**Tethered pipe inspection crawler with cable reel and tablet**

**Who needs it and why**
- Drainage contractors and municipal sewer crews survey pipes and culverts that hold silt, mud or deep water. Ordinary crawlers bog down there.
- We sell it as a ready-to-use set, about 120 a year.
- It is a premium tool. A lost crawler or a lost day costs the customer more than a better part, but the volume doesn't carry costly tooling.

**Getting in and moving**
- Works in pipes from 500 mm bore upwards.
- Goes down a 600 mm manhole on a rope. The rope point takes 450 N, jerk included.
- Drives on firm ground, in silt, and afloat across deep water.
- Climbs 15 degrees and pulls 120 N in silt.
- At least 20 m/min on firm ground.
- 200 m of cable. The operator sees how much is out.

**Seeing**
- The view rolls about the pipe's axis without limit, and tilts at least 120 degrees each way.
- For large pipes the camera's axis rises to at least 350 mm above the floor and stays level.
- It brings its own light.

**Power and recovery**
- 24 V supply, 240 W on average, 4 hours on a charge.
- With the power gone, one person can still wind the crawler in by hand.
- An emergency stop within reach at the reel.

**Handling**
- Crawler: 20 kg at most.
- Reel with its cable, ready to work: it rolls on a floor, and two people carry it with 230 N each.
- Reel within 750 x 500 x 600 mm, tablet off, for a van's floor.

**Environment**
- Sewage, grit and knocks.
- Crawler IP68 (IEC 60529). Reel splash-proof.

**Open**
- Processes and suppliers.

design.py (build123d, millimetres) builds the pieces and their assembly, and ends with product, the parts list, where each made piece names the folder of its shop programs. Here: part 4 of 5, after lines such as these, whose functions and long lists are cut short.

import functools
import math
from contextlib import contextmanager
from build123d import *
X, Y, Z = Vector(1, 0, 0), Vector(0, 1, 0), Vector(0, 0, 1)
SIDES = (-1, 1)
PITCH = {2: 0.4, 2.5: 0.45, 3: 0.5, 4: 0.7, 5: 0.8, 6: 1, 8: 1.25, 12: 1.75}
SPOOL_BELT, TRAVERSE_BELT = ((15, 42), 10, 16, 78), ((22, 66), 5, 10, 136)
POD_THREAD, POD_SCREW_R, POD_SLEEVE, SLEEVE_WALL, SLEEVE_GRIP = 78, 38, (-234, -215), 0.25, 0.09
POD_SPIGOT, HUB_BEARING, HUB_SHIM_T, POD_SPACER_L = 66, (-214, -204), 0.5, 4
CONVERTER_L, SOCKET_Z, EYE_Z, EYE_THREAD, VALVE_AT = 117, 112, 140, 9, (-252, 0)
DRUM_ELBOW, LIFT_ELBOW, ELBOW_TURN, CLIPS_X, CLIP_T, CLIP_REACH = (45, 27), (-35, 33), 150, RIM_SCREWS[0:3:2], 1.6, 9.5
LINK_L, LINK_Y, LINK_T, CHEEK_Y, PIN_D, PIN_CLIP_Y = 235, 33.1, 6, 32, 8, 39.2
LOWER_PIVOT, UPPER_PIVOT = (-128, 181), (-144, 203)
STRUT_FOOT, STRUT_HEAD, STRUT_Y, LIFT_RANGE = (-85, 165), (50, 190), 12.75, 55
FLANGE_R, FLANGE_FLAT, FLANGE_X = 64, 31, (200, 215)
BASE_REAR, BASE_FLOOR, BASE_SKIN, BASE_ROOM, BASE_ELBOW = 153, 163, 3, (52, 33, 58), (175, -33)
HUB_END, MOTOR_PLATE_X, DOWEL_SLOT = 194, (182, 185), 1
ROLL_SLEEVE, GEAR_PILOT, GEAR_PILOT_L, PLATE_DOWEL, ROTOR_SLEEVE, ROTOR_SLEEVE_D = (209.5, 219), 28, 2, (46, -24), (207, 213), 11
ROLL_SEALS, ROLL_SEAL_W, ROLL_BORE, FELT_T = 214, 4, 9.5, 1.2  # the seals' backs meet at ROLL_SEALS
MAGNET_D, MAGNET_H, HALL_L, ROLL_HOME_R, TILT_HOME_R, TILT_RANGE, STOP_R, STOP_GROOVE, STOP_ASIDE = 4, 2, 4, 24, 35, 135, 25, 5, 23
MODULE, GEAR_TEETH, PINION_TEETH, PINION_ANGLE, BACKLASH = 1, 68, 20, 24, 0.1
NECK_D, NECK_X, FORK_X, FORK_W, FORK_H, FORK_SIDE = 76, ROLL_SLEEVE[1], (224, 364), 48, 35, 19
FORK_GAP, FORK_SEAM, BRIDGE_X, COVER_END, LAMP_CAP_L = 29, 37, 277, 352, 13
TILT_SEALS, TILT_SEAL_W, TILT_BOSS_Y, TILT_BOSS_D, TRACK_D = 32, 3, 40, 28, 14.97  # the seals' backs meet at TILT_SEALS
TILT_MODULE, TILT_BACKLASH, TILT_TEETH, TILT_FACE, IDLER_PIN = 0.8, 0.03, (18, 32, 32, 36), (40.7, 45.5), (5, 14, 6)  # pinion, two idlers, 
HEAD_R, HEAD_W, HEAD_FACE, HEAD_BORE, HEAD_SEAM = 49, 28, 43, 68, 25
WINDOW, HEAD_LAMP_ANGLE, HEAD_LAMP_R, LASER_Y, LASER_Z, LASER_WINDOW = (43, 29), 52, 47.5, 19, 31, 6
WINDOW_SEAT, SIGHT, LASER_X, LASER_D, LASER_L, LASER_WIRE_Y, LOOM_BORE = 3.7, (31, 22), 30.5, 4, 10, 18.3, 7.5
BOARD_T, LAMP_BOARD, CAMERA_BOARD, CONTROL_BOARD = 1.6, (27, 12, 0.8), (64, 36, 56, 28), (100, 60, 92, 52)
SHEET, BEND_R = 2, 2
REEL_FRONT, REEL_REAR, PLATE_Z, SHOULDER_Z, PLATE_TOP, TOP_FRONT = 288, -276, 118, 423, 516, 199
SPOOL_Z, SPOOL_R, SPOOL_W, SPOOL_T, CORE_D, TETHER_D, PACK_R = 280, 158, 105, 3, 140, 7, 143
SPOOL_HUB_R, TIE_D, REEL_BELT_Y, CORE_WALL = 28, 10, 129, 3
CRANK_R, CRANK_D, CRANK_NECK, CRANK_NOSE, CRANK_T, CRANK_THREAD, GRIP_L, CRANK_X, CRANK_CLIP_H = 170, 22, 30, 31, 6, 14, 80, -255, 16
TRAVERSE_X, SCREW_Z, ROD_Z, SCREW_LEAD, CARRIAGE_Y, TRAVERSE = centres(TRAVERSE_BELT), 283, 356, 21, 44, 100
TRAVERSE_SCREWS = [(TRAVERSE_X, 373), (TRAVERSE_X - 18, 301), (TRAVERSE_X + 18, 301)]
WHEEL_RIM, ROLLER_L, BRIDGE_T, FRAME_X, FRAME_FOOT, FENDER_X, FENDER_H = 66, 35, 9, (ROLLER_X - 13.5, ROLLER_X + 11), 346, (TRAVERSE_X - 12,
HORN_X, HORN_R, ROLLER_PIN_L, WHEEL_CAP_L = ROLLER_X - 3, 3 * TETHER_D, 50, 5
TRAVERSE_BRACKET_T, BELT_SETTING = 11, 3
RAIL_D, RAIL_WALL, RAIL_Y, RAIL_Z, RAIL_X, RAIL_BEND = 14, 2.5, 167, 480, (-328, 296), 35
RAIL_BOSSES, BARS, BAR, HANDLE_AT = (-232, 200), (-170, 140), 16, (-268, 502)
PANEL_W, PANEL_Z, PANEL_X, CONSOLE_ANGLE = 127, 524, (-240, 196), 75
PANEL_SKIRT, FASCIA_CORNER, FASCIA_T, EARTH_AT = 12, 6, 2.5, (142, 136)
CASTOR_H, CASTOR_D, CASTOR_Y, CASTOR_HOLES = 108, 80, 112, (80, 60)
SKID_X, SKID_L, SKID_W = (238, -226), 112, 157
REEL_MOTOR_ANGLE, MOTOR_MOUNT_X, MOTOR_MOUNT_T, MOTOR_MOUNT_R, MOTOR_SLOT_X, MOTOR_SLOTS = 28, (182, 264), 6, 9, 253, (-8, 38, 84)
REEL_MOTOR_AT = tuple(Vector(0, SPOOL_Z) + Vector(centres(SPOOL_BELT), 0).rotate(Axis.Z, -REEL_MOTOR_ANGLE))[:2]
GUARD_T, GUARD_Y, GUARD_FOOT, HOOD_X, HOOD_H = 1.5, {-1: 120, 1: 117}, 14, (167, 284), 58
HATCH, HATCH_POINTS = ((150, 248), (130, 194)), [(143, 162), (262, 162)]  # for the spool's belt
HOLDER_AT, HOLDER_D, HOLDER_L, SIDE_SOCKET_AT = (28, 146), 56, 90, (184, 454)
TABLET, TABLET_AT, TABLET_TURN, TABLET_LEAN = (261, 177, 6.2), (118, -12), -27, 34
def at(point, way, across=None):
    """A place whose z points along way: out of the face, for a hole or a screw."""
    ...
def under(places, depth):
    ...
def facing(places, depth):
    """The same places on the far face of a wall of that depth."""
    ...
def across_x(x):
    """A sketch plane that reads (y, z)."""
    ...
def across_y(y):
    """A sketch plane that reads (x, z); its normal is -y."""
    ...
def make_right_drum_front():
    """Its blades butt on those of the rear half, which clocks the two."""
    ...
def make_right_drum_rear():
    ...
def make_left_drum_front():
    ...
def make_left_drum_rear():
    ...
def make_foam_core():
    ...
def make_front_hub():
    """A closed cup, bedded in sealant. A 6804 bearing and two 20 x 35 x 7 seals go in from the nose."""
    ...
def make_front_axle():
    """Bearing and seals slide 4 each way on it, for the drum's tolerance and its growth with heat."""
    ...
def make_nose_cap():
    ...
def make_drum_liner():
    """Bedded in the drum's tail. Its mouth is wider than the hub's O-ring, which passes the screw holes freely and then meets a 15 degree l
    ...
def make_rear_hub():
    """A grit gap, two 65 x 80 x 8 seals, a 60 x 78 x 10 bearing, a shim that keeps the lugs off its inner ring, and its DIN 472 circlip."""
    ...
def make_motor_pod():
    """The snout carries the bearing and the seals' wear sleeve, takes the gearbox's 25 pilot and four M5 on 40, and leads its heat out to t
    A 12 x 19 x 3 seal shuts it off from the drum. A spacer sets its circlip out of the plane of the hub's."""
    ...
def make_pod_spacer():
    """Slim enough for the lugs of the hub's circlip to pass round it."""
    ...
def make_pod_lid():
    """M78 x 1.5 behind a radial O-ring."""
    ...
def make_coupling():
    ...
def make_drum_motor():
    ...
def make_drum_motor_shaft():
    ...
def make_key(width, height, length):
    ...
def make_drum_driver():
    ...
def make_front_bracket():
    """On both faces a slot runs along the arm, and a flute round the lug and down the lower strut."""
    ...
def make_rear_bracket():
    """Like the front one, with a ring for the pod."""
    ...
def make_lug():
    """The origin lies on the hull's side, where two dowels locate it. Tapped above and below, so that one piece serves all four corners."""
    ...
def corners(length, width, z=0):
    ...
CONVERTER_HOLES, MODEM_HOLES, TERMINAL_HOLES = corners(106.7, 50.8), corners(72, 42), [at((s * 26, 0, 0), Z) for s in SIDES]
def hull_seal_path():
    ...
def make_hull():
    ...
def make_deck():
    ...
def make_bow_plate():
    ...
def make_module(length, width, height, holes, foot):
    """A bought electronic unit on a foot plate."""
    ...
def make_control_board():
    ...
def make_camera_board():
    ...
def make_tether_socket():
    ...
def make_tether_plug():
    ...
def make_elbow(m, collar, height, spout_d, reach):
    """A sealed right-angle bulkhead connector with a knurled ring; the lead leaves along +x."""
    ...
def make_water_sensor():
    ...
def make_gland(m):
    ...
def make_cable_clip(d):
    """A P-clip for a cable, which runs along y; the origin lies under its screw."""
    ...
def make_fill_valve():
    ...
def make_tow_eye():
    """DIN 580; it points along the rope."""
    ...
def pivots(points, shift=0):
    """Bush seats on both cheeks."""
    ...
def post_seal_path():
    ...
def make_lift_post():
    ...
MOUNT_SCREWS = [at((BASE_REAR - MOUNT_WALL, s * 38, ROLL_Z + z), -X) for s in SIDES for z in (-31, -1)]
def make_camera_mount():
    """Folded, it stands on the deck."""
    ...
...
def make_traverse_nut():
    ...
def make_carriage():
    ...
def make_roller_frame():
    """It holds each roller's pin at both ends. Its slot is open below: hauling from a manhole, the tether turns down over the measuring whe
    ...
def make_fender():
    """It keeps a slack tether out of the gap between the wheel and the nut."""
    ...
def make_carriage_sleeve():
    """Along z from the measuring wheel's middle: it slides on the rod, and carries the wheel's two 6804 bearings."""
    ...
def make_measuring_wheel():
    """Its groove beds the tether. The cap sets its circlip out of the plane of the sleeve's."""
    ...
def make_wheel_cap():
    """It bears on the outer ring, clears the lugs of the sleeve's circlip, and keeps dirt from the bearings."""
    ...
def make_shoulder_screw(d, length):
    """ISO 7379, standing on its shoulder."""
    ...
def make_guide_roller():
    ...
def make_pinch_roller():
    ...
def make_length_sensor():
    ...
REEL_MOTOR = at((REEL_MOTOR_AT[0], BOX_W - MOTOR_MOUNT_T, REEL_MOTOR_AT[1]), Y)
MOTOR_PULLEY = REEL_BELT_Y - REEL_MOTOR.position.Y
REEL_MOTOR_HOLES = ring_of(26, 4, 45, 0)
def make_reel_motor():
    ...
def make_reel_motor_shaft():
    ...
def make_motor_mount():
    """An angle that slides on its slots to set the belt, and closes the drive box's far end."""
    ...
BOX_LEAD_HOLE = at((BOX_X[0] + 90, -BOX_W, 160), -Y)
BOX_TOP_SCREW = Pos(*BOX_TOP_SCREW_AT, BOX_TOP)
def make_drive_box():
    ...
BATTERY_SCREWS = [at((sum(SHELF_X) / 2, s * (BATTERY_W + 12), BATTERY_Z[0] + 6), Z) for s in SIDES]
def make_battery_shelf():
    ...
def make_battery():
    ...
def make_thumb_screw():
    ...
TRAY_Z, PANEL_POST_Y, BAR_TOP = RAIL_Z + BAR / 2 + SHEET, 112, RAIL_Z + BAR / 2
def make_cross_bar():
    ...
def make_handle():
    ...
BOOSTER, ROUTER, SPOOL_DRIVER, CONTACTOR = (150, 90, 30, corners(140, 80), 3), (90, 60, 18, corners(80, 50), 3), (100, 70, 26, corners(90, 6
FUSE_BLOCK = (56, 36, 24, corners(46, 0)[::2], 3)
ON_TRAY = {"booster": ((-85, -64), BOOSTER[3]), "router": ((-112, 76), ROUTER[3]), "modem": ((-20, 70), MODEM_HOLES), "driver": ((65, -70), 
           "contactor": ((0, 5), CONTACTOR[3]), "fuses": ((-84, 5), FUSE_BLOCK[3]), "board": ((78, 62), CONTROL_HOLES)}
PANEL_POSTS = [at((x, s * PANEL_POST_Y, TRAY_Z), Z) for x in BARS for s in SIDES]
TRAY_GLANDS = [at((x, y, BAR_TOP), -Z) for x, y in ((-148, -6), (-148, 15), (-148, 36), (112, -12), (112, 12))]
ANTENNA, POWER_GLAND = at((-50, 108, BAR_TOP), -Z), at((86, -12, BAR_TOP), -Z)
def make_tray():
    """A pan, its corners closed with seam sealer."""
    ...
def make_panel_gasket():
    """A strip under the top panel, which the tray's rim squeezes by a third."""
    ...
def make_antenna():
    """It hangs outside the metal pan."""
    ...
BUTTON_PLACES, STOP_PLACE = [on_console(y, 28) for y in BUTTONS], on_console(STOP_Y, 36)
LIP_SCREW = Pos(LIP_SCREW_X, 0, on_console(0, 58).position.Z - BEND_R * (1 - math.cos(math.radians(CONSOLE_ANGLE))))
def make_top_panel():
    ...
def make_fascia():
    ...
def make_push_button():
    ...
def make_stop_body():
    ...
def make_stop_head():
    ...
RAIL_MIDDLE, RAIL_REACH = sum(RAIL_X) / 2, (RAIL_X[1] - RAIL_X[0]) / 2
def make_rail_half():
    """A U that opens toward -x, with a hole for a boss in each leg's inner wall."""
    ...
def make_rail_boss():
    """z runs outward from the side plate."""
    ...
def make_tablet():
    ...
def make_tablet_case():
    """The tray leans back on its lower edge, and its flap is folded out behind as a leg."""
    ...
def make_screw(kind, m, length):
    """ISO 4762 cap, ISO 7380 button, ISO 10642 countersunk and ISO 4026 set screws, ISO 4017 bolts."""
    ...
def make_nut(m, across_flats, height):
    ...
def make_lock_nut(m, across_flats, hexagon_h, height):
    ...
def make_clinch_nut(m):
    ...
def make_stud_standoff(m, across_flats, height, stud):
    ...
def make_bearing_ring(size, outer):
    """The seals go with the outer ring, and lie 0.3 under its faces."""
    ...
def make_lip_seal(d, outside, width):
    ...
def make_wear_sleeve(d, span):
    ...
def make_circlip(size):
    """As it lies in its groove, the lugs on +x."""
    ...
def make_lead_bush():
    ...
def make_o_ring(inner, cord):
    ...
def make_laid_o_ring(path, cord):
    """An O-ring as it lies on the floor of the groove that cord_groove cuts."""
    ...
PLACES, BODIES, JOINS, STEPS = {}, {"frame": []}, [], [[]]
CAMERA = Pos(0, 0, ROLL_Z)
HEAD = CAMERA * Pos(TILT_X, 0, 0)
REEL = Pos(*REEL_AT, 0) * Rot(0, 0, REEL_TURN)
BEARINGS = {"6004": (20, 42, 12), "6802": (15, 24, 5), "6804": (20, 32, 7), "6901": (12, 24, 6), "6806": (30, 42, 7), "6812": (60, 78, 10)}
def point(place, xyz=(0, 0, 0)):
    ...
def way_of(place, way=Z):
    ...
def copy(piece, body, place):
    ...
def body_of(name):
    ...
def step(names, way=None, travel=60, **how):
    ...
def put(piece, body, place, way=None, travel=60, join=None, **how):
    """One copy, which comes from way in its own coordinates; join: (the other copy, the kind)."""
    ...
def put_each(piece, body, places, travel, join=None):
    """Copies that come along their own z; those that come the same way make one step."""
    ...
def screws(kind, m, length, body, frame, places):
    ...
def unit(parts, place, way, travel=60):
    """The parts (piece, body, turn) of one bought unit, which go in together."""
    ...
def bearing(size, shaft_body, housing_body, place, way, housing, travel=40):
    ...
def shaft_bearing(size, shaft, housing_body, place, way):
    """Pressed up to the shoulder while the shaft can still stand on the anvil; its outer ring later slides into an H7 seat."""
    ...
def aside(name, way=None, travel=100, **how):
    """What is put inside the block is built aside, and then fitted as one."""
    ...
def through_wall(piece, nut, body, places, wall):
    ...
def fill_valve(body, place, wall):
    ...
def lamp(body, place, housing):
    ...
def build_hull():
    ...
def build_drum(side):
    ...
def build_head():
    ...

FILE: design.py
def close_fork(side):
    place = CAMERA * OTHER_SIDE[side]
    with aside(f"fork cover {side + 2}", side * Y, 30):
        put("Fork cover", "fork", place)
        put("Cover seal", "fork", place * Location(across_y(FORK_SEAM)), Z, 20)
    screws("Cap screw", 2.5, 6, "fork", place, under(COVER_HOLES, FORK_W - FORK_SEAM - 2))
    screws("Button screw", 2.5, 16, "fork", place, [COVER_REAR_HOLE])


def build_fork():
    """The left cover stays off until the slip ring is plugged in."""
    fork = put("Fork", "fork", CAMERA)
    put_each("Dowel 5x14", "fork", [CAMERA * q for q in under(IDLERS, IDLER_PIN[2])], 20, (fork, "press"))
    put("O-ring 28.5x1.5", "fork", CAMERA * at((FORK_X[0] + 0.375, 0, 0), -X), Z, 20)
    shaft = put("Roll shaft", "fork", CAMERA, -X, 20)
    put("Wear sleeve 35", "fork", CAMERA * at((ROLL_SLEEVE[0], 0, 0), X), -Z, 30, (shaft, "press"))
    screws("Sunk screw", 4, 12, "fork", CAMERA, NECK_SCREWS)
    motor = CAMERA * TILT_MOTOR
    unit([("Camera motor", "fork", 0), ("Camera motor shaft", "tilt pinion", 90)], motor, -Z, 100)
    screws("Sunk screw", 2.5, 6, "fork", motor, under(SMALL_MOTOR_HOLES, -3))
    for s in SIDES:
        for lip in SIDES:  # the first lip faces the water, the second the gas
            put("Lip seal 15x21x3", "fork", HEAD * at((0, s * TILT_SEALS, 0), lip * s * Y), lip * Z, 20, (fork, "press"))
    seats = {s: HEAD * at((0, s * (TILT_SEALS + TILT_SEAL_W), 0), s * Y) for s in SIDES}
    with aside("head", X):  # its loom's plug lies in the cover's hole, and is drawn out through seals and trunnion afterwards
        build_head()
    with aside("drive trunnion", -Y, 30):
        driven = put("Drive trunnion", "head", HEAD)
        shaft_bearing("6802", driven, "fork", seats[-1], -Z)
        put("Dowel 2.5x8", "head", HEAD * DOWEL * Pos(0, 0, -4), -Z, 20, (driven, "press"))
    screws("Sealing sunk screw", 4, 25, "head", HEAD, [at((0, -TILT_FACE[1], 0), -Y)])
    with aside("wire trunnion", Y, 30):
        hollow = put("Wire trunnion", "head", HEAD)
        shaft_bearing("6802", hollow, "fork", seats[1], -Z)
        put("O-ring 10.5x1.5", "head", HEAD * at((0, HEAD_W - 1, 0), -Y), Z, 15)  # over a thimble on the thread
        put("Wire sleeve", "head", HEAD * at((0, 18.5, 0), Y), Z, 30, (hollow, "glue"))
    put("Head connector", "fork", CAMERA * HEAD_CONNECTOR, Z, 20, (fork, "glue"))
    put("Fork connector", "fork", CAMERA * FORK_CONNECTOR, Z, 20, (fork, "glue"))
    screws("Sealing button screw", 4, 12, "fork", CAMERA, [TILT_STOP])
    put("Home sensor", "fork", CAMERA * facing([TILT_HOME], HALL_L + 2)[0], -Z, 20, (fork, "glue"))
    put("Test plug", "fork", CAMERA * TEST_PLUG, Z, 20)
    for turn in OTHER_SIDE.values():
        side = CAMERA * turn
        cap = put("Lamp cap", "fork", side, X, 30, (fork, "glue"))  # bedded in the silicone that pots its wires
        screws("Cap screw", 2.5, 16, "fork", side, under(CAP_HOLES, 2))
        lamp("fork", side * FORK_LAMP, cap)
        screws("Sealing button screw", 3, 5, "fork", side, [POTTING_PLUG])
    put("Tilt pinion", "tilt pinion", motor * Rot(0, 0, 90), Z, 20)
    screws("Set screw", 3, 4, "tilt pinion", motor * Rot(0, 0, 90), under([TILT_PINION_SCREW], 0.5))
    for k, place in enumerate(IDLERS):
        put("Tilt idler", f"tilt idler {k + 1}", CAMERA * place * Rot(0, 0, k * 180 / TILT_TEETH[1]), Z, 20)
    close_fork(-1)


def build_camera():
    base = "camera base"
    lamp_flange = put("Lamp flange", base, CAMERA)
    for lip in SIDES:  # the first lip faces the gas, the second the water
        put("Lip seal 35x45x4", base, CAMERA * at((ROLL_SEALS, 0, 0), lip * X), lip * Z, 20, (lamp_flange, "press"))
    put("Roll felt", base, CAMERA * at((ROLL_SEALS + ROLL_SEAL_W, 0, 0), X), Z, 10, (lamp_flange, "glue"))
    rings = [bearing("6806", "fork", base, CAMERA * at((x, 0, 0), X), -Z, lamp_flange) for x in (HUB_END + 7, HUB_END)]
    put("Bearing retainer", base, CAMERA, -X, 20)
    screws("Sunk screw", 2.5, 6, base, CAMERA, RETAINER_SCREWS)
    for place in FLANGE_LAMPS:
        lamp(base, CAMERA * place, lamp_flange)
    put_each("Standoff M3x15", base, [CAMERA * q for q in facing(INNER_SCREWS, FLANGE_X[1] - FLANGE_X[0])], 20)
    screws("Sealing cap screw", 3, 16, base, CAMERA, under(INNER_SCREWS, 4))
    put_each("Dowel 4x24", base, [CAMERA * q for q in under(PLATE_DOWELS, 24)], 20, (lamp_flange, "press"))
    with aside("fork", X):
        build_fork()
    JOINS.extend([ring, "Roll shaft-1", "press"] for ring in rings)
    gear = put("Roll gear", "fork", CAMERA, -X, 30)
    put("Home magnet", "fork", CAMERA * ROLL_MAGNET * Pos(0, 0, -MAGNET_H), Z, 10, (gear, "glue"))
    screws("Sunk screw", 3, 12, "fork", CAMERA, GEAR_SCREWS)
    line = 90 - PINION_ANGLE
    mesh = 180 + line + (line - 180 / GEAR_TEETH) * GEAR_TEETH / PINION_TEETH
    with aside("motor plate", -X, 50):
        plate = put("Motor plate", base, CAMERA)
        put_each("Grommet 9", base, [CAMERA * q for q in LAMP_WIRE_HOLES], 10, (plate, "snap"))
        put("Home sensor", base, CAMERA * ROLL_HOME, -Z, 10, (plate, "glue"))
        motor = CAMERA * ROLL_MOTOR
        unit([("Camera motor", base, 0), ("Camera motor shaft", "roll pinion", mesh)], motor, -Z, 30)
        screws("Sunk screw", 2.5, 6, base, motor, under(SMALL_MOTOR_HOLES[::2], -3))
        put("Roll pinion", "roll pinion", motor * Rot(0, 0, mesh), Z, 30)
        screws("Set screw", 3, 5, "roll pinion", motor * Rot(0, 0, mesh), [PINION_SCREW])
        step([copy("Capsule slip ring", base, CAMERA), rotor := copy("Capsule rotor", "fork", CAMERA * at((0, 0, 0), X))], -X, 50)
        screws("Button screw", 2.5, 5, base, CAMERA, SLIP_RING_SCREWS)
        sleeve = put("Rotor sleeve", "fork", CAMERA * at((ROTOR_SLEEVE[0], 0, 0), X), Z, 20, (rotor, "press"))
    JOINS.append([sleeve, "Roll shaft-1", "press"])  # the soft sleeve turns the rotor, gives sideways, and lets it be drawn out
    screws("Button screw", 3, 8, base, CAMERA, facing(INNER_SCREWS, FLANGE_X[1] - MOTOR_PLATE_X[0]))
    close_fork(1)  # the rotor's two plugs went ahead of it through the shaft, and now sit in their sockets on the arm
    board = CAMERA * CAMERA_BOARD_AT
    put_each("Short board post M3x5", base, [board * h for h in corners(*CAMERA_BOARD[2:], -5)], 20)
    put("Camera board", base, board, Z, 30)
    screws("Button screw", 3, 5, base, board, corners(*CAMERA_BOARD[2:], BOARD_T))
    with aside("camera base", -X, 80):
        put("Camera base", base, CAMERA)
        put("Base seal", base, CAMERA * Location(across_x(FLANGE_X[0])), Z, 20)
        fill_valve(base, CAMERA * CAMERA_VALVE, BASE_SKIN)
        put("Elbow", base, CAMERA * CAMERA_ELBOW, Z, 20)
        with aside("rear housing", -X, 40):
            housing = put("Rear housing", base, CAMERA)
            screws("Button screw", 3, 5, base, CAMERA, REAR_SIDE_SCREWS)
            put("Rear camera", base, CAMERA * REAR_LENS, -Z, 40, (housing, "glue"))
            put("Rear window", base, CAMERA * REAR_LENS, Z, 20, (housing, "glue"))
            lamp(base, CAMERA * REAR_LAMP, housing)
            put("Rear seal", base, CAMERA * Location(across_x(BASE_REAR)), Z, 20)
        screws("Cap screw", 3, 35, base, CAMERA, under(REAR_BOX_SCREWS, 3))
    screws("Cap screw", 3, 16, base, CAMERA, under(FLANGE_SCREWS, 4))
    mount = put("Camera mount", base, Location(), -X, 80)
    screws("Cap screw", 4, 16, base, Location(), MOUNT_SCREWS)
    put_each("Lift bush", base, pivots([LOWER_PIVOT, UPPER_PIVOT], LINK_L), 20, (mount, "press"))


def pin_axis(xz, shift=0):
    return at((xz[0] + shift, 0, xz[1]), Y)


def strut_axis(side):
    return at((STRUT_FOOT[0], side * STRUT_Y, STRUT_FOOT[1]), (STRUT_HEAD[0] - STRUT_FOOT[0], 0, STRUT_HEAD[1] - STRUT_FOOT[1]), Y)


def build_lift():
    def clip(pin, body, axis):
        put("Shaft circlip 8", body, axis * Rot(180, 0, 0) * Pos(0, 0, PIN_CLIP_Y), Z, 10, (pin, "snap"))

    for piece, body, pivot in (("Lower link", "lower links", LOWER_PIVOT), ("Upper link", "upper links", UPPER_PIVOT)):
        link, axes = lambda y: at((pivot[0], y, pivot[1]), -Y), [pin_axis(pivot), pin_axis(pivot, LINK_L)]
        with aside(body, Y, 100):
            far = put(piece, body, link(LINK_Y + LINK_T))
            pins = put_each("Lift pin", body, axes, 100, (far, "press"))
        put(piece, body, link(-LINK_Y), Z, 20)
        for pin, axis in zip(pins, axes):
            clip(pin, body, axis)
    for name, side in (("Actuator", 1), ("Gas spring", -1)):
        with aside(name.lower(), Z):
            step(parts := [copy(f"{name} {part}", f"{name.lower()} {part}", strut_axis(side)) for part in ("tube", "rod")])
            for part, (x, z) in zip(parts, (STRUT_FOOT, STRUT_HEAD)):
                put("Pin sleeve", body_of(part), at((x, 0, z), side * Y), Z, 30, (part, "press"))
    for xz, body, far in ((STRUT_FOOT, "frame", "Lift post-1"), (STRUT_HEAD, "lower links", "Lower link-1")):
        clip(put("Lift pin", body, pin_axis(xz), Z, 85, (far, "press")), body, pin_axis(xz))


SPOOL = REEL * at((0, 0, SPOOL_Z), Y)
NEAR_END = SPOOL * Rot(0, 180, 0)
SCREW = REEL * at((TRAVERSE_X, 0, SCREW_Z), Y)
WHEEL = REEL * at((TRAVERSE_X, CARRIAGE_Y, ROD_Z), Y)
CASTORS = [(f"{'front' if x > 0 else 'rear'} {'near' if s < 0 else 'far'} castor", REEL * Pos(x, s * CASTOR_Y, CASTOR_H)) for x in SKID_X for s in SIDES]


def build_side(side):
    """Returns the inner ring of its spool bearing."""
    plate = put("Near side plate" if side < 0 else "Far side plate", "frame", REEL)
    mine = lambda places: [REEL * q for q in places if q.position.Y * side > 0]
    put_each("Clinch nut M4", "frame", mine(facing(FASCIA_SCREWS, FASCIA_T + SHEET)), 6, (plate, "press"))
    put_each("Clinch nut M5", "frame", mine([Pos(x, 0, 0) * q for x in SKID_X for q in facing(SKID_SCREWS, PLATE_Z - CASTOR_H + SHEET)]), 6, (plate, "press"))
    studs = [REEL * q for q in on_plate(GUARD_STUDS[side], side)]
    step(names := [copy("Stud M4x10", "frame", q) for q in facing(studs, 0)], way_of(REEL, side * Y), 15)
    JOINS.extend([name, plate, "press"] for name in names)
    place = REEL * at((0, side * PLATE_IN, SPOOL_Z), -side * Y, side * X)
    housing = put("Bearing housing", "frame", place, Z, 40)
    ring = bearing("6004", "spool", "frame", place * Pos(0, 0, 2), Z, housing)
    place = REEL * at((TRAVERSE_X, side * PLATE_IN, SCREW_Z), -side * Y, side * X)
    put("Traverse bracket", "frame", place, Z, 40)
    screws("Cap screw", 5, 12, "frame", REEL, on_plate(TRAVERSE_SCREWS, side))
    if side > 0:
        screws("Button screw", 5, 10, "frame", REEL, on_plate(COVER_POINTS, side))
        put_each("Clinch nut M4", "frame", [REEL * q for q in facing(on_plate(HATCH_POINTS, side), SHEET)], 6, (plate, "press"))
        put_each("Clinch nut M5", "frame", facing([REEL * EARTH_SCREW], SHEET), 6, (plate, "press"))
        screws("Button screw", 5, 8, "frame", REEL, [EARTH_SCREW])
        put("Far guard", "frame", REEL, -Y, 30)
    else:
        put("Plug holder", "frame", REEL * HOLDER, -X, 30)
        screws("Button screw", 4, 10, "frame", REEL * HOLDER, under(HOLDER_SCREWS, -SHEET))
        put("Side socket", "frame", REEL * on_plate([SIDE_SOCKET_AT], side)[0], Z, 30)
        screws("Button screw", 6, 16, "frame", REEL, facing(on_plate([SIDE_SOCKET_AT], side), SHEET))
        put("Cable clip 4", "frame", REEL * RING_LEAD_CLIP, Z, 20)
        screws("Button screw", 4, 10, "frame", REEL, facing([RING_LEAD_CLIP], SHEET))
        put("Lock nut M4", "frame", REEL * RING_LEAD_CLIP * Pos(0, 0, CLIP_T), Z, 12)
        with aside("near guard", way_of(REEL, Y), 30):
            tray = put("Near guard", "frame", REEL)
            put_each("Grommet 8", "frame", [REEL * q for q in GUARD_LEAD_HOLES], 6, (tray, "snap"))
            put_each("Grommet 12", "frame", [REEL * q for q in GUARD_CABLE_HOLES], 6, (tray, "snap"))
    put_each("Lock nut M4", "frame", facing(studs, SHEET + GUARD_T), 12)
    return ring


def build_spool():
    shaft = put("Spool shaft", "spool", SPOOL)
    for end in (SPOOL, NEAR_END):
        put("Spool hub", "spool", end, Z, 110)
        put("Dowel 6x16", "spool", end * at((0, -5, HUB_PIN_Y), -Y), Z, 30, (shaft, "press"))
    with aside("far flange", way_of(SPOOL), 280):
        put("Spool flange", "spool", SPOOL)
        put_each("Tie bar", "spool", [SPOOL * q for q in facing(TIE_SCREWS, SPOOL_W + SPOOL_T)], 20)
        screws("Sunk screw", 4, 16, "spool", SPOOL, TIE_SCREWS)
    screws("Button screw", 6, 12, "spool", SPOOL, HUB_BOLTS)
    put("Spool core", "spool", NEAR_END, Z, 300)
    with aside("near flange", way_of(NEAR_END), 110):  # the box's lead goes down through hub and shaft first
        put("Spool flange", "spool", NEAR_END)
        put("Junction box", "spool", NEAR_END, -Z, 20)
        screws("Sunk screw", 4, 12, "spool", NEAR_END, JUNCTION_SCREWS)
    screws("Button screw", 6, 12, "spool", NEAR_END, HUB_BOLTS)
    screws("Sunk screw", 4, 16, "spool", NEAR_END, TIE_SCREWS)
    put("Clutch spring", "spool", SPOOL * Pos(0, 0, SPRING_SEAT), Z, 70)
    put("Clutch dog", "clutch dog", SPOOL, Y, 50)
    put("Button screw M5x25", "clutch dog", SPOOL * Pos(0, 0, DOG_FACE), Z, 60)
    with aside("spool pulley", way_of(SPOOL), 50):
        pulley = put("Spool pulley", "spool", SPOOL)
        put("Pulley bush", "spool", SPOOL, Z, 20, (pulley, "press"))
        put("Dog plate", "spool", SPOOL, -Z, 20)
        screws("Sunk screw", 5, 16, "spool", SPOOL, DOG_PLATE_SCREWS)
    put("Spool traverse pulley", "spool", SPOOL * Pos(0, 0, -REEL_BELT_Y), -Z, 60)
    screws("Set screw", 4, 6, "spool", SPOOL * Pos(0, 0, -REEL_BELT_Y), [PULLEY_SCREW])


def build_crank():
    place = REEL * CRANK
    clips = put_each("Tool clip", "frame", [REEL * q for q in CRANK_CLIPS], 20)
    screws("Button screw", 4, 8, "frame", REEL, under(CRANK_CLIPS, -0.6))
    with aside("crank", Z, 30):
        arm = put("Crank arm", "frame", place)
        spindle = put("Crank spindle", "frame", place, -Z, 20, (arm, "weld"))
        grip = put("Crank grip", "frame", place * CRANK_GRIP, Z, 20)
        put("Shoulder screw 10x80", "frame", place * CRANK_GRIP, Z, 100)
        put_each("Nut M8", "frame", facing([place * CRANK_GRIP], CRANK_T), 15)
    JOINS.extend([clip, held, "clamp"] for clip, held in zip(clips, (spindle, grip)))

def build_traverse():
    carriage = put("Carriage", "carriage", REEL)
    sleeve = put("Carriage sleeve", "carriage", WHEEL, -Z, 40, (carriage, "press"))
    put("Length sensor", "carriage", REEL * ENCODER, Z, 20)
    with aside("measuring wheel", way_of(REEL, -Y), 40):
        wheel = put("Measuring wheel", "measuring wheel", WHEEL)
        rings = [bearing("6804", "carriage", "measuring wheel", WHEEL * Pos(0, 0, z), -Z, wheel) for z in (0, -7)]
        put("Magnet ring", "measuring wheel", WHEEL * Pos(0, 0, 9), Z, 20, (wheel, "glue"))
    JOINS.extend([ring, sleeve, "press"] for ring in rings)
    put("Shaft circlip 20", "carriage", WHEEL * Pos(0, 0, -8.2), -Z, 20, (sleeve, "snap"))
    put("Wheel cap", "measuring wheel", WHEEL * at((0, 0, -7), -Z), Z, 20)
    put("Bore circlip 32", "measuring wheel", WHEEL * Pos(0, 0, -8.2 - WHEEL_CAP_L), -Z, 20, (wheel, "snap"))
    put("Pinch roller", "pinch roller", REEL * PINCH_AXLE, Y, 30)
    put("Shoulder screw 6x20", "carriage", REEL * PINCH_AXLE, Z, 40)
    with aside("roller frame", way_of(REEL, X), 40):
        cage = put("Roller frame", "carriage", REEL)
        for k, axle in enumerate(ROLLER_AXLES):
            put("Guide roller", f"guide roller {k + 1}", REEL * axle, X, 30)
        put_each("Dowel 6x50", "carriage", [REEL * q for q in facing(ROLLER_AXLES, BRIDGE_T - ROLLER_PIN_L)], 60, (cage, "press"))
    put("Fender", "carriage", REEL, -Y, 40)
    screws("Cap screw", 4, 18, "carriage", REEL, FRAME_SCREWS + FENDER_SCREWS)
    step([copy("Reversing screw", "traverse screw", SCREW), copy("Traverse nut", "carriage", REEL)], way_of(REEL, -Y), 120)
    screws("Cap screw", 4, 18, "carriage", REEL, NUT_SCREWS)
    screws("Button screw", 3, 5, "carriage", REEL, NUT_FACE_SCREWS)
    put("Pulley hood", "frame", REEL, -Y, 60)
    put("Screw pulley", "traverse screw", SCREW * Pos(0, 0, -REEL_BELT_Y), -Z, 40)
    screws("Set screw", 4, 8, "traverse screw", SCREW, [at((6.5 + 8, 0, -REEL_BELT_Y), X)])
    for s in SIDES[::-1]:
        shaft_bearing("6901", "Reversing screw-1", "frame", REEL * at((TRAVERSE_X, s * (PLATE_IN - TRAVERSE_BRACKET_T), SCREW_Z), s * Y), Z)
    put("Guide rod", "frame", REEL * at((TRAVERSE_X, 0, ROD_Z), Y), Z, 230)


def belt_place(a, b, y):
    return REEL * at((a[0], y, a[1]), Y, (b[0] - a[0], 0, b[1] - a[1]))


def build_reel():
    put("Castor plate", "frame", REEL * Pos(SKID_X[0], 0, 0))
    with aside("spool drive", Z):
        put("Motor mount", "frame", REEL)
        unit([("Spool motor", "frame", 0), ("Spool motor shaft", "spool motor shaft", 0)], REEL * REEL_MOTOR, -Z, 50)
        screws("Sunk screw", 5, 12, "frame", REEL * REEL_MOTOR, under(REEL_MOTOR_HOLES, -MOTOR_MOUNT_T))
        pulley = REEL * REEL_MOTOR * Pos(0, 0, MOTOR_PULLEY)
        put("Key 5x16", "spool motor shaft", pulley * Pos(0, 4, 0), Y, 20)
        put("Spool motor pulley", "spool motor shaft", pulley, Z, 30)
        screws("Set screw", 5, 10, "spool motor shaft", pulley, [at((7 + 10, 0, 0), X)])
    put_each("Washer M6", "frame", [REEL * q for q in MOUNT_FOOT_SCREWS], 10)
    screws("Button screw", 6, 16, "frame", REEL, under(MOUNT_FOOT_SCREWS, -1.6))
    with aside("drive box", Z):
        cover = put("Drive box", "frame", REEL)
        put("Grommet 16", "frame", REEL * BOX_LEAD_HOLE, Z, 10, (cover, "snap"))
        put_each("Clinch nut M3", "frame", facing([REEL * BOX_TOP_SCREW], SHEET), 6, (cover, "press"))
        screws("Button screw", 3, 5, "frame", REEL, [BOX_TOP_SCREW])
    screws("Cap screw", 4, 10, "frame", REEL, BOX_FOOT_SCREWS)
    with aside("far side", way_of(REEL, Y), 60):
        far = build_side(1)
    with aside("spool", way_of(REEL, -Y), 330):
        build_spool()
    with aside("traverse", way_of(REEL, -Y), 330):
        build_traverse()
    for x in BARS:
        put("Cross bar", "frame", REEL * Pos(x, 0, RAIL_Z), -Y, 40)
    put("Handle", "frame", REEL * pin_axis(HANDLE_AT), -Z, 40)
    with aside("battery shelf", way_of(REEL, -Y), 40):
        shelf = put("Battery shelf", "frame", REEL)
        put_each("Clinch nut M5", "frame", [REEL * q for q in facing(BATTERY_SCREWS, 6 + SHEET) + [h for s in SIDES for h in facing(on_plate(SHELF_POINTS, s), 2 * SHEET)]], 6, (shelf, "press"))
    with aside("near side", way_of(REEL, -Y), 60):
        near = build_side(-1)
    JOINS.extend([ring, "Spool shaft-1", "press"] for ring in (far, near))
    put("Spool belt", "frame", belt_place(REEL_MOTOR_AT, (0, SPOOL_Z), REEL_BELT_Y), in_place="threaded")  # both belts close with pins
    put("Traverse belt", "frame", belt_place((0, SPOOL_Z), (TRAVERSE_X, SCREW_Z), -REEL_BELT_Y), in_place="threaded")
    step([copy("Button screw M4x8", "frame", REEL * q) for q in HOOD_SCREWS], path=[[45 * v for v in way_of(REEL, Y)], [0, 0, 40], [110 * v for v in way_of(REEL, X)]])
    put("Hatch", "frame", REEL, Y, 20)
    screws("Button screw", 4, 8, "frame", REEL, on_plate(HATCH_POINTS, 1, SHEET))
    for s in SIDES:
        screws("Button screw", 6, 12, "frame", REEL, on_plate([(x, RAIL_Z) for x in BARS] + [HANDLE_AT], s))
        screws("Button screw", 5, 8, "frame", REEL, on_plate(SHELF_POINTS, s))
    with aside("rear castor plate", -Z, 60):
        put("Castor plate", "frame", REEL * Pos(SKID_X[1], 0, 0))
        build_crank()
    screws("Sunk screw", 5, 16, "frame", REEL, [Pos(x, 0, 0) * q for x in SKID_X for q in SKID_SCREWS])
    for body, place in CASTORS:
        fixed = body.startswith("front")
        parts = [copy("Fixed castor bracket", "frame", place)] if fixed else [copy("Swivel castor plate", "frame", place), copy("Swivel castor fork", f"{body} fork", place)]
        step(parts + [copy("Fixed castor wheel" if fixed else "Swivel castor wheel", body, place * at((0 if fixed else CASTOR_TRAIL, 0, AXLE_Z), Y))], -Z, 30)
        for s in SIDES:
            step([copy("Bolt M8x12", "frame", place * q) for q in facing(CASTOR_BOLTS, 0) if q.position.Y * s > 0], path=[[0, 0, -20], [30 * v for v in way_of(place, s * Y)]])
    put("Lead bush", "frame", REEL * on_plate([RING_LEAD], -1)[0], Z, 20, ("Near side plate-1", "snap"))
    axis = REEL * on_plate([(0, SPOOL_Z)], -1)[0]
    unit([("Flat slip ring", "frame", 0), ("Flat slip rotor", "spool", 0)], axis, Z, 30)
    screws("Button screw", 4, 12, "frame", REEL, on_plate(RING_POINTS, -1, 3))
    screws("Set screw", 3, 6, "spool", axis, under([RING_SCREW], 1))
    put("Round cover", "frame", axis, Z, 30)
    screws("Cap screw", 5, 20, "frame", axis, under(ROUND_COVER_SCREWS, 13))
    with aside("rail", Z, 100):
        rail = REEL * Pos(RAIL_MIDDLE, 0, RAIL_Z)
        front = put("Rail half", "frame", rail)
        rear = put("Rail half", "frame", rail * Rot(0, 0, 180), X, 30, (front, "weld"))  # two TIG butt welds, polished flush
        bosses = [REEL * q for s in SIDES for q in on_plate([(x, RAIL_Z) for x in RAIL_BOSSES], s)]
        for place, half in zip(bosses, (rear, front) * 2):
            put("Rail boss", "frame", place, -Z, 25, (half, "weld"))
    for place in facing(bosses, SHEET):
        put("Button screw M5x10", "frame", place, path=[[35 * v for v in way_of(place)], [0, 0, 80]])
    with aside("tray", Z, 80):
        tray = put("Tray", "frame", REEL)
        through_wall("Gland", "Panel nut M12", "frame", [REEL * q for q in TRAY_GLANDS], SHEET)
        through_wall("Power gland", "Panel nut M16", "frame", [REEL * POWER_GLAND], SHEET)
        through_wall("Antenna", "Panel nut M10", "frame", [REEL * ANTENNA], SHEET)
        holes = {name: [Pos(*place, TRAY_Z) * h for h in some] for name, (place, some) in ON_TRAY.items()}
        put_each("Clinch nut M3", "frame", [REEL * q for some in holes.values() for q in facing(some, SHEET)], 6, (tray, "press"))
        for piece, name in (("Booster", "booster"), ("Router", "router"), ("Modem", "modem"), ("Spool driver", "driver"), ("Contactor", "contactor"), ("Fuse block", "fuses")):
            put(piece, "frame", REEL * Pos(*ON_TRAY[name][0], TRAY_Z), Z, 20)
            screws("Cap screw", 3, 8, "frame", REEL, under(holes[name], -3))
        put_each("Board post M3x5", "frame", [REEL * q for q in holes["board"]], 20)
        put("Control board", "frame", REEL * Pos(*ON_TRAY["board"][0], TRAY_Z + 5), Z, 20)
        screws("Button screw", 3, 5, "frame", REEL, under(holes["board"], -5 - BOARD_T))
    put_each("Panel post", "frame", [REEL * q for q in PANEL_POSTS], 20)
    with aside("top panel", Z, 80):
        top = put("Top panel", "frame", REEL)
        put_each("Clinch nut M4", "frame", facing([REEL * LIP_SCREW], SHEET), 6, (top, "press"))
        screws("Button screw", 4, 8, "frame", REEL, [LIP_SCREW])
        put("Panel gasket", "frame", REEL, -Z, 70, (top, "glue"))
        put_each("Push button", "frame", [REEL * q for q in BUTTON_PLACES], 40)
        unit([("Stop button", "frame", 0), ("Stop button head", "frame", 0)], REEL * STOP_PLACE, Z, 50)
        put_each("Panel nut M22", "frame", [REEL * q for q in facing(BUTTON_PLACES + [STOP_PLACE], SHEET)], 45)
    screws("Sealing button screw", 4, 8, "frame", REEL, under(PANEL_POSTS, TRAY_Z - PANEL_Z - SHEET))
    put("Fascia", "frame", REEL, X, 30)
    screws("Button screw", 4, 8, "frame", REEL, FASCIA_SCREWS)
    put("Battery", "frame", REEL, -X, 160)
    step([copy("Thumb screw", "frame", REEL * q) for q in BATTERY_SCREWS], path=[[0, 0, 30], [160 * v for v in way_of(REEL, -X)]])
    put("Tether", "spool", SPOOL, in_place="wound")
    stand = REEL * Pos(*TABLET_AT, PANEL_Z + SHEET) * Rot(0, 0, 90 + TABLET_TURN)
    step([case := copy("Tablet case", "frame", stand), copy("Tablet", "frame", stand * Rot(90 - TABLET_LEAN, 0, 0))], Z, 40)
    JOINS.append([case, top, "rests"])


def build():
    build_hull()
    for side in SIDES:
        build_drum(side)
    with aside("camera", Z, 150):
        build_camera()
    build_lift()
    with aside("reel", Y, 200):
        build_reel()


def copies(piece, shape):
    return [place * shape for place in PLACES[piece]]


if __name__ == "__main__":
    build()
    assembly = Compound(children=[
        *copies("Hull", make_hull()),  # Hull
        *copies("Converter", make_module(CONVERTER_L, 61, 13, CONVERTER_HOLES, 3)),  # Converter
        *copies("Terminal block", make_module(64, 22, 16, TERMINAL_HOLES, 3)),  # Terminal block
        *copies("Modem", make_module(84, 54, 16, MODEM_HOLES, 3)),  # Modem
        *copies("Control board", make_control_board()),  # Control board
        *copies("Tether socket", make_tether_socket()),  # Tether socket
        *copies("Water sensor", make_water_sensor()),  # Water sensor
        *copies("Lug", make_lug()),  # Lug
        *copies("Hull seal", make_laid_o_ring(hull_seal_path(), 1.5)),  # Hull seal
        *copies("Deck", make_deck()),  # Deck
        *copies("Lift post", make_lift_post()),  # Lift post
        *copies("Post seal", make_laid_o_ring(post_seal_path(), 1.5)),  # Post seal
        *copies("Lift bush", make_lift_bush()),  # Lift bush
        *copies("Elbow", make_elbow(12, 17, 16, 9, 13)),  # Elbow
        *copies("Connector nut M12", make_nut(12, 15, 3)),  # Connector nut M12
        *copies("Drum elbow", make_elbow(20, 26, 20, 12, 20)),  # Drum elbow
        *copies("Connector nut M20", make_nut(20, 24, 4)),  # Connector nut M20
        *copies("Panel nut M10", make_nut(10, 13, 3)),  # Panel nut M10
        *copies("Bonded seal", make_ring(6, 10, 1)),  # Bonded seal
        *copies("Fill valve", make_fill_valve()),  # Fill valve
        *copies("Thin nut M6", make_nut(6, 10, 3)),  # Thin nut M6
        *copies("Tow eye", make_tow_eye()),  # Tow eye
        *copies("Bow plate", make_bow_plate()),  # Bow plate
        *copies("Clinch nut M3", make_clinch_nut(3)),  # Clinch nut M3
        *copies("Cable clip 7", make_cable_clip(7)),  # Cable clip 7
        *copies("Tether plug", make_tether_plug()),  # Tether plug
        *copies("Motor pod", make_motor_pod()),  # Motor pod
        *copies("Drum motor", make_drum_motor()),  # Drum motor
        *copies("Drum motor shaft", make_drum_motor_shaft()),  # Drum motor shaft
        *copies("Lip seal 12x19x3", make_lip_seal(12, 19, 3)),  # Lip seal 12x19x3
        *copies("Wear sleeve 65", make_wear_sleeve(65, POD_SLEEVE)),  # Wear sleeve 65
        *copies("Drum driver", make_drum_driver()),  # Drum driver
        *copies("Gland", make_gland(12)),  # Gland
        *copies("Power gland", make_gland(16)),  # Power gland
        *copies("Pod lid", make_pod_lid()),  # Pod lid
        *copies("O-ring 77x2", make_o_ring(77, 2)),  # O-ring 77x2
        *copies("Rear bracket", make_rear_bracket()),  # Rear bracket
        *copies("Dowel 4x10", make_disc(4, 0, 10)),  # Dowel 4x10
        *copies("Rear hub", make_rear_hub()),  # Rear hub
        *copies("Lip seal 65x80x8", make_lip_seal(65, 80, 8)),  # Lip seal 65x80x8
        *copies("Bearing 6812 inner ring", make_bearing_ring(BEARINGS["6812"], False)),  # Bearing 6812 inner ring
        *copies("Bearing 6812 outer ring", make_bearing_ring(BEARINGS["6812"], True)),  # Bearing 6812 outer ring
        *copies("Hub shim", make_ring(72, 77.9, HUB_SHIM_T)),  # Hub shim
        *copies("Bore circlip 78", make_circlip(78)),  # Bore circlip 78
        *copies("O-ring 84x2.5", make_o_ring(84, 2.5)),  # O-ring 84x2.5
        *copies("Pod spacer", make_pod_spacer()),  # Pod spacer
        *copies("Shaft circlip 60", make_circlip(60)),  # Shaft circlip 60
        *copies("Key 4x20", make_key(4, 4, 20)),  # Key 4x20
        *copies("Coupling", make_coupling()),  # Coupling
        *copies("Right drum front", make_right_drum_front()),  # Right drum front
        *copies("Front hub", make_front_hub()),  # Front hub
        *copies("Bearing 6804 inner ring", make_bearing_ring(BEARINGS["6804"], False)),  # Bearing 6804 inner ring
        *copies("Bearing 6804 outer ring", make_bearing_ring(BEARINGS["6804"], True)),  # Bearing 6804 outer ring
        *copies("Lip seal 20x35x7", make_lip_seal(20, 35, 7)),  # Lip seal 20x35x7
        *copies("Right drum rear", make_right_drum_rear()),  # Right drum rear
        *copies("Foam core", make_foam_core()),  # Foam core
        *copies("Drum liner", make_drum_liner()),  # Drum liner
        *copies("Front bracket", make_front_bracket()),  # Front bracket
        *copies("Front axle", make_front_axle()),  # Front axle
        *copies("Thin nut M12", make_nut(12, 18, 6)),  # Thin nut M12
        *copies("Nose cap", make_nose_cap()),  # Nose cap
        *copies("Left drum front", make_left_drum_front()),  # Left drum front
        *copies("Left drum rear", make_left_drum_rear()),  # Left drum rear
        *copies("Lamp flange", make_lamp_flange()),  # Lamp flange
        *copies("Lip seal 35x45x4", make_lip_seal(35, 45, ROLL_SEAL_W)),  # Lip seal 35x45x4
        *copies("Roll felt", make_ring(66, 75, FELT_T)),  # Roll felt
        *copies("Bearing 6806 inner ring", make_bearing_ring(BEARINGS["6806"], False)),  # Bearing 6806 inner ring
        *copies("Bearing 6806 outer ring", make_bearing_ring(BEARINGS["6806"], True)),  # Bearing 6806 outer ring
        *copies("Bearing retainer", make_bearing_retainer()),  # Bearing retainer
        *copies("Thermal pad", make_thermal_pad()),  # Thermal pad
        *copies("Lamp board", make_lamp_board()),  # Lamp board
        *copies("Reflector", make_reflector()),  # Reflector
        *copies("Lamp glass", make_lamp_glass()),  # Lamp glass
        *copies("Standoff M3x15", make_nut(3, 5.5, 15)),  # Standoff M3x15
        *copies("Dowel 4x24", make_disc(4, 0, 24)),  # Dowel 4x24
        *copies("Fork", make_fork()),  # Fork
        *copies("Dowel 5x14", make_disc(IDLER_PIN[0], 0, IDLER_PIN[1])),  # Dowel 5x14
        *copies("O-ring 28.5x1.5", make_o_ring(28.5, 1.5)),  # O-ring 28.5x1.5
        *copies("Roll shaft", make_roll_shaft()),  # Roll shaft
        *copies("Wear sleeve 35", make_wear_sleeve(35, ROLL_SLEEVE)),  # Wear sleeve 35
        *copies("Rotor sleeve", make_rotor_sleeve()),  # Rotor sleeve
        *copies("Camera motor", make_small_motor()),  # Camera motor
        *copies("Camera motor shaft", make_small_motor_shaft()),  # Camera motor shaft
        *copies("Lip seal 15x21x3", make_lip_seal(15, 21, 3)),  # Lip seal 15x21x3
        *copies("Bearing 6802 inner ring", make_bearing_ring(BEARINGS["6802"], False)),  # Bearing 6802 inner ring
        *copies("Bearing 6802 outer ring", make_bearing_ring(BEARINGS["6802"], True)),  # Bearing 6802 outer ring
        *copies("Head", make_head()),  # Head
        *copies("Zoom module", make_zoom_module()),  # Zoom module
        *copies("Laser", make_disc(LASER_D, -LASER_L, 0)),  # Laser
        *copies("Port glass", make_disc(LASER_WINDOW - 0.1, 0, 2)),  # Port glass
        *copies("Thermistor", make_disc(4, 0, 2)),  # Thermistor
        *copies("Window heater", make_window_heater()),  # Window heater
        *copies("Window glass", make_window_glass()),  # Window glass
        *copies("Window bezel", make_window_bezel()),  # Window bezel
        *copies("Head cover", make_head_cover()),  # Head cover
        *copies("O-ring 65.7x1.5", make_o_ring(65.7, 1.5)),  # O-ring 65.7x1.5
        *copies("Tilt felt", make_ring(16, 28, FELT_T)),  # Tilt felt
        *copies("O-ring 10.5x1.5", make_o_ring(10.5, 1.5)),  # O-ring 10.5x1.5
        *copies("Drive trunnion", make_drive_trunnion()),  # Drive trunnion
        *copies("Dowel 2.5x8", make_disc(2.5, 0, 8)),  # Dowel 2.5x8
        *copies("Wire trunnion", make_wire_trunnion()),  # Wire trunnion
        *copies("Wire sleeve", make_ring(LOOM_BORE - 1, LOOM_BORE, 24.5)),  # Wire sleeve
        *copies("Head connector", make_connector(2)),  # Head connector
        *copies("Fork connector", make_connector(1)),  # Fork connector
        *copies("Test plug", make_test_plug()),  # Test plug
        *copies("Tilt pinion", make_tilt_pinion()),  # Tilt pinion
        *copies("Tilt idler", make_tilt_idler()),  # Tilt idler
        *copies("Fork cover", make_fork_cover()),  # Fork cover
        *copies("Cover seal", make_laid_o_ring(cover_seal_path(), 1.5)),  # Cover seal
        *copies("Lamp cap", make_lamp_cap()),  # Lamp cap
        *copies("Roll gear", make_roll_gear()),  # Roll gear
        *copies("Home magnet", make_disc(MAGNET_D, 0, MAGNET_H)),  # Home magnet
        *copies("Home sensor", make_disc(MAGNET_D, -HALL_L, 0)),  # Home sensor
        *copies("Motor plate", make_motor_plate()),  # Motor plate
        *copies("Grommet 9", make_grommet(9, 6, 3)),  # Grommet 9
        *copies("Roll pinion", make_roll_pinion()),  # Roll pinion
        *copies("Capsule slip ring", make_capsule_slip_ring()),  # Capsule slip ring
        *copies("Capsule rotor", make_capsule_rotor()),  # Capsule rotor
        *copies("Board post M3x5", make_stud_standoff(3, 5.5, 5, 4)),  # Board post M3x5
        *copies("Short board post M3x5", make_stud_standoff(3, 5.5, 5, 3)),  # Short board post M3x5
        *copies("Camera board", make_camera_board()),  # Camera board
        *copies("Camera base", make_camera_base()),  # Camera base
        *copies("Base seal", make_laid_o_ring(base_seal_path(), 1.5)),  # Base seal
        *copies("Rear housing", make_rear_housing()),  # Rear housing
        *copies("Rear camera", make_rear_camera()),  # Rear camera
        *copies("Rear window", make_disc(19.8, -2, 0)),  # Rear window
        *copies("Rear seal", make_laid_o_ring(rear_seal_path(), 1.5)),  # Rear seal
        *copies("Camera mount", make_camera_mount()),  # Camera mount
        *copies("Actuator tube", make_strut_tube(24, 118, 12)),  # Actuator tube
        *copies("Actuator rod", make_strut_rod(12, 56)),  # Actuator rod
        *copies("Gas spring tube", make_strut_tube(15, 88, 6)),  # Gas spring tube
        *copies("Gas spring rod", make_strut_rod(6, 26)),  # Gas spring rod
        *copies("Pin sleeve", make_pin_sleeve()),  # Pin sleeve
        *copies("Lift pin", make_lift_pin()),  # Lift pin
        *copies("Lower link", make_lower_link()),  # Lower link
        *copies("Upper link", make_upper_link()),  # Upper link
        *copies("Shaft circlip 8", make_circlip(8)),  # Shaft circlip 8
        *copies("Castor plate", make_castor_plate()),  # Castor plate
        *copies("Motor mount", make_motor_mount()),  # Motor mount
        *copies("Spool motor", make_reel_motor()),  # Spool motor
        *copies("Spool motor shaft", make_reel_motor_shaft()),  # Spool motor shaft
        *copies("Key 5x16", make_key(5, 5, 16)),  # Key 5x16
        *copies("Spool motor pulley", make_pulley(SPOOL_BELT, 0, 14, 5, rim=1, key=5)),  # Spool motor pulley
        *copies("Washer M6", make_ring(6.4, 12, 1.6)),  # Washer M6
        *copies("Drive box", make_drive_box()),  # Drive box
        *copies("Grommet 16", make_grommet(16, 13, SHEET)),  # Grommet 16
        *copies("Far side plate", make_far_side_plate()),  # Far side plate
        *copies("Clinch nut M4", make_clinch_nut(4)),  # Clinch nut M4
        *copies("Clinch nut M5", make_clinch_nut(5)),  # Clinch nut M5
        *copies("Stud M4x10", make_disc(4, 0, 10)),  # Stud M4x10
        *copies("Bearing housing", make_bearing_housing()),  # Bearing housing
        *copies("Bearing 6004 inner ring", make_bearing_ring(BEARINGS["6004"], False)),  # Bearing 6004 inner ring
        *copies("Bearing 6004 outer ring", make_bearing_ring(BEARINGS["6004"], True)),  # Bearing 6004 outer ring
        *copies("Traverse bracket", make_traverse_bracket()),  # Traverse bracket
        *copies("Bearing 6901 inner ring", make_bearing_ring(BEARINGS["6901"], False)),  # Bearing 6901 inner ring
        *copies("Bearing 6901 outer ring", make_bearing_ring(BEARINGS["6901"], True)),  # Bearing 6901 outer ring
        *copies("Far guard", make_far_guard()),  # Far guard
        *copies("Lock nut M4", make_lock_nut(4, 7, 3.2, 5)),  # Lock nut M4
        *copies("Spool shaft", make_spool_shaft()),  # Spool shaft
        *copies("Spool hub", make_spool_hub()),  # Spool hub
        *copies("Dowel 6x16", make_disc(6, 0, 16)),  # Dowel 6x16
        *copies("Spool flange", make_spool_flange()),  # Spool flange
        *copies("Junction box", make_junction_box()),  # Junction box
        *copies("Spool core", make_spool_core()),  # Spool core
        *copies("Tie bar", make_tie_bar()),  # Tie bar
        *copies("Clutch spring", make_clutch_spring()),  # Clutch spring
        *copies("Clutch dog", make_clutch_dog()),  # Clutch dog
        *copies("Spool pulley", make_spool_pulley()),  # Spool pulley
        *copies("Pulley bush", make_pulley_bush()),  # Pulley bush
        *copies("Dog plate", make_dog_plate()),  # Dog plate
        *copies("Spool traverse pulley", make_spool_traverse_pulley()),  # Spool traverse pulley
        *copies("Carriage", make_carriage()),  # Carriage
        *copies("Carriage sleeve", make_carriage_sleeve()),  # Carriage sleeve
        *copies("Length sensor", make_length_sensor()),  # Length sensor
        *copies("Measuring wheel", make_measuring_wheel()),  # Measuring wheel
        *copies("Wheel cap", make_wheel_cap()),  # Wheel cap
        *copies("Bore circlip 32", make_circlip(32)),  # Bore circlip 32
        *copies("Magnet ring", make_ring(40, 52, 1)),  # Magnet ring
        *copies("Shaft circlip 20", make_circlip(20)),  # Shaft circlip 20
        *copies("Pinch roller", make_pinch_roller()),  # Pinch roller
        *copies("Shoulder screw 6x20", make_shoulder_screw(6, 20)),  # Shoulder screw 6x20
        *copies("Guide roller", make_guide_roller()),  # Guide roller
        *copies("Roller frame", make_roller_frame()),  # Roller frame
        *copies("Dowel 6x50", make_disc(6, 0, ROLLER_PIN_L)),  # Dowel 6x50
        *copies("Fender", make_fender()),  # Fender
        *copies("Reversing screw", make_reversing_screw()),  # Reversing screw
        *copies("Traverse nut", make_traverse_nut()),  # Traverse nut
        *copies("Pulley hood", make_pulley_hood()),  # Pulley hood
        *copies("Screw pulley", make_pulley(TRAVERSE_BELT, 1, 15, 4)),  # Screw pulley
        *copies("Guide rod", make_guide_rod()),  # Guide rod
        *copies("Cross bar", make_cross_bar()),  # Cross bar
        *copies("Handle", make_handle()),  # Handle
        *copies("Battery shelf", make_battery_shelf()),  # Battery shelf
        *copies("Near side plate", make_near_side_plate()),  # Near side plate
        *copies("Plug holder", make_plug_holder()),  # Plug holder
        *copies("Side socket", make_side_socket()),  # Side socket
        *copies("Cable clip 4", make_cable_clip(4)),  # Cable clip 4
        *copies("Near guard", make_near_guard()),  # Near guard
        *copies("Grommet 8", make_grommet(8, 5, GUARD_T)),  # Grommet 8
        *copies("Grommet 12", make_grommet(12, 9, GUARD_T)),  # Grommet 12
        *copies("Spool belt", make_belt(SPOOL_BELT)),  # Spool belt
        *copies("Traverse belt", make_belt(TRAVERSE_BELT)),  # Traverse belt
        *copies("Hatch", make_hatch()),  # Hatch
        *copies("Tool clip", make_tool_clip()),  # Tool clip
        *copies("Crank arm", make_crank_arm()),  # Crank arm
        *copies("Crank spindle", make_crank_spindle()),  # Crank spindle
        *copies("Crank grip", make_crank_grip()),  # Crank grip

        *copies("Shoulder screw 10x80", make_shoulder_screw(10, GRIP_L)),  # Shoulder screw 10x80
        *copies("Nut M8", make_nut(8, 13, 6.8)),  # Nut M8
        *copies("Fixed castor bracket", make_fixed_castor_bracket()),  # Fixed castor bracket
        *copies("Fixed castor wheel", make_castor_wheel()),  # Fixed castor wheel
        *copies("Swivel castor plate", make_swivel_castor_plate()),  # Swivel castor plate
        *copies("Swivel castor fork", make_swivel_castor_fork()),  # Swivel castor fork
        *copies("Swivel castor wheel", make_castor_wheel()),  # Swivel castor wheel
        *copies("Lead bush", make_lead_bush()),  # Lead bush
        *copies("Flat slip ring", make_flat_slip_ring()),  # Flat slip ring
        *copies("Flat slip rotor", make_flat_slip_rotor()),  # Flat slip rotor
        *copies("Round cover", make_round_cover()),  # Round cover
        *copies("Rail half", make_rail_half()),  # Rail half
        *copies("Rail boss", make_rail_boss()),  # Rail boss
        *copies("Tray", make_tray()),  # Tray
        *copies("Panel nut M12", make_nut(12, 15, 3)),  # Panel nut M12
        *copies("Panel nut M16", make_nut(16, 19, 3)),  # Panel nut M16
        *copies("Booster", make_module(*BOOSTER)),  # Booster
        *copies("Router", make_module(*ROUTER)),  # Router
        *copies("Antenna", make_antenna()),  # Antenna
        *copies("Spool driver", make_module(*SPOOL_DRIVER)),  # Spool driver
        *copies("Contactor", make_module(*CONTACTOR)),  # Contactor
        *copies("Fuse block", make_module(*FUSE_BLOCK)),  # Fuse block
        *copies("Panel post", make_stud_standoff(4, 7, PANEL_Z - TRAY_Z, 10)),  # Panel post
        *copies("Top panel", make_top_panel()),  # Top panel
        *copies("Panel gasket", make_panel_gasket()),  # Panel gasket
        *copies("Push button", make_push_button()),  # Push button
        *copies("Stop button", make_stop_body()),  # Stop button
        *copies("Stop button head", make_stop_head()),  # Stop button head
        *copies("Panel nut M22", make_nut(22, 25, 3)),  # Panel nut M22
        *copies("Fascia", make_fascia()),  # Fascia
        *copies("Battery", make_battery()),  # Battery
        *copies("Thumb screw", make_thumb_screw()),  # Thumb screw
        *copies("Tether", make_tether_pack()),  # Tether
        *copies("Tablet case", make_tablet_case()),  # Tablet case
        *copies("Tablet", make_tablet()),  # Tablet
        *copies("Bolt M8x12", make_screw("Bolt", 8, 12)),  # Bolt M8x12
        *copies("Button screw M2.5x16", make_screw("Button screw", 2.5, 16)),  # Button screw M2.5x16
        *copies("Button screw M2.5x5", make_screw("Button screw", 2.5, 5)),  # Button screw M2.5x5
        *copies("Button screw M3x5", make_screw("Button screw", 3, 5)),  # Button screw M3x5
        *copies("Button screw M3x6", make_screw("Button screw", 3, 6)),  # Button screw M3x6
        *copies("Button screw M3x8", make_screw("Button screw", 3, 8)),  # Button screw M3x8
        *copies("Button screw M4x10", make_screw("Button screw", 4, 10)),  # Button screw M4x10
        *copies("Button screw M4x12", make_screw("Button screw", 4, 12)),  # Button screw M4x12
        *copies("Button screw M4x22", make_screw("Button screw", 4, 22)),  # Button screw M4x22
        *copies("Button screw M4x8", make_screw("Button screw", 4, 8)),  # Button screw M4x8
        *copies("Button screw M5x10", make_screw("Button screw", 5, 10)),  # Button screw M5x10
        *copies("Button screw M5x20", make_screw("Button screw", 5, 20)),  # Button screw M5x20
        *copies("Button screw M5x25", make_screw("Button screw", 5, 25)),  # Button screw M5x25
        *copies("Button screw M5x8", make_screw("Button screw", 5, 8)),  # Button screw M5x8
        *copies("Button screw M6x12", make_screw("Button screw", 6, 12)),  # Button screw M6x12
        *copies("Button screw M6x16", make_screw("Button screw", 6, 16)),  # Button screw M6x16
        *copies("Cap screw M2.5x16", make_screw("Cap screw", 2.5, 16)),  # Cap screw M2.5x16
        *copies("Cap screw M2.5x6", make_screw("Cap screw", 2.5, 6)),  # Cap screw M2.5x6
        *copies("Cap screw M3x16", make_screw("Cap screw", 3, 16)),  # Cap screw M3x16
        *copies("Cap screw M3x35", make_screw("Cap screw", 3, 35)),  # Cap screw M3x35
        *copies("Cap screw M3x8", make_screw("Cap screw", 3, 8)),  # Cap screw M3x8
        *copies("Cap screw M4x10", make_screw("Cap screw", 4, 10)),  # Cap screw M4x10
        *copies("Cap screw M4x12", make_screw("Cap screw", 4, 12)),  # Cap screw M4x12
        *copies("Cap screw M4x16", make_screw("Cap screw", 4, 16)),  # Cap screw M4x16
        *copies("Cap screw M4x18", make_screw("Cap screw", 4, 18)),  # Cap screw M4x18
        *copies("Cap screw M4x30", make_screw("Cap screw", 4, 30)),  # Cap screw M4x30
        *copies("Cap screw M5x12", make_screw("Cap screw", 5, 12)),  # Cap screw M5x12
        *copies("Cap screw M5x16", make_screw("Cap screw", 5, 16)),  # Cap screw M5x16
        *copies("Cap screw M5x20", make_screw("Cap screw", 5, 20)),  # Cap screw M5x20
        *copies("Sealing button screw M3x5", make_screw("Button screw", 3, 5)),  # Sealing button screw M3x5
        *copies("Sealing button screw M4x12", make_screw("Button screw", 4, 12)),  # Sealing button screw M4x12
        *copies("Sealing button screw M4x8", make_screw("Button screw", 4, 8)),  # Sealing button screw M4x8
        *copies("Sealing cap screw M3x16", make_screw("Cap screw", 3, 16)),  # Sealing cap screw M3x16
        *copies("Sealing sunk screw M2.5x16", make_screw("Sunk screw", 2.5, 16)),  # Sealing sunk screw M2.5x16
        *copies("Sealing sunk screw M4x25", make_screw("Sunk screw", 4, 25)),  # Sealing sunk screw M4x25
        *copies("Sealing sunk screw M5x12", make_screw("Sunk screw", 5, 12)),  # Sealing sunk screw M5x12
        *copies("Set screw M3x4", make_screw("Set screw", 3, 4)),  # Set screw M3x4
        *copies("Set screw M3x5", make_screw("Set screw", 3, 5)),  # Set screw M3x5
        *copies("Set screw M3x6", make_screw("Set screw", 3, 6)),  # Set screw M3x6
        *copies("Set screw M4x6", make_screw("Set screw", 4, 6)),  # Set screw M4x6
        *copies("Set screw M4x8", make_screw("Set screw", 4, 8)),  # Set screw M4x8
        *copies("Set screw M5x10", make_screw("Set screw", 5, 10)),  # Set screw M5x10
        *copies("Sunk screw M2.5x6", make_screw("Sunk screw", 2.5, 6)),  # Sunk screw M2.5x6
        *copies("Sunk screw M2.5x8", make_screw("Sunk screw", 2.5, 8)),  # Sunk screw M2.5x8
        *copies("Sunk screw M3x10", make_screw("Sunk screw", 3, 10)),  # Sunk screw M3x10
        *copies("Sunk screw M3x12", make_screw("Sunk screw", 3, 12)),  # Sunk screw M3x12
        *copies("Sunk screw M4x12", make_screw("Sunk screw", 4, 12)),  # Sunk screw M4x12
        *copies("Sunk screw M4x16", make_screw("Sunk screw", 4, 16)),  # Sunk screw M4x16
        *copies("Sunk screw M4x18", make_screw("Sunk screw", 4, 18)),  # Sunk screw M4x18
        *copies("Sunk screw M4x30", make_screw("Sunk screw", 4, 30)),  # Sunk screw M4x30
        *copies("Sunk screw M5x12", make_screw("Sunk screw", 5, 12)),  # Sunk screw M5x12
        *copies("Sunk screw M5x16", make_screw("Sunk screw", 5, 16)),  # Sunk screw M5x16
    ])

    def made(folder, material, finish, **more):
        return {"folder": folder, "material": material, "finish": finish, **more}

    def bought(name, material, finish, grams, *threads, **more):
        return {"bought": name, "material": material, "finish": finish, "grams": grams, **({"threads": [t for some in threads for t in some]} if threads else {}), **more}

    def thread(places, d, depth, pitch=None, male=False):
        return [{"male": male, "d": d, "pitch": pitch or PITCH[d], "from": point(q), "to": point(q, (0, 0, -depth))} for q in places]

    def male(d, depth, pitch=None, z=0):
        return thread([Pos(0, 0, z)], d, depth, pitch, True)
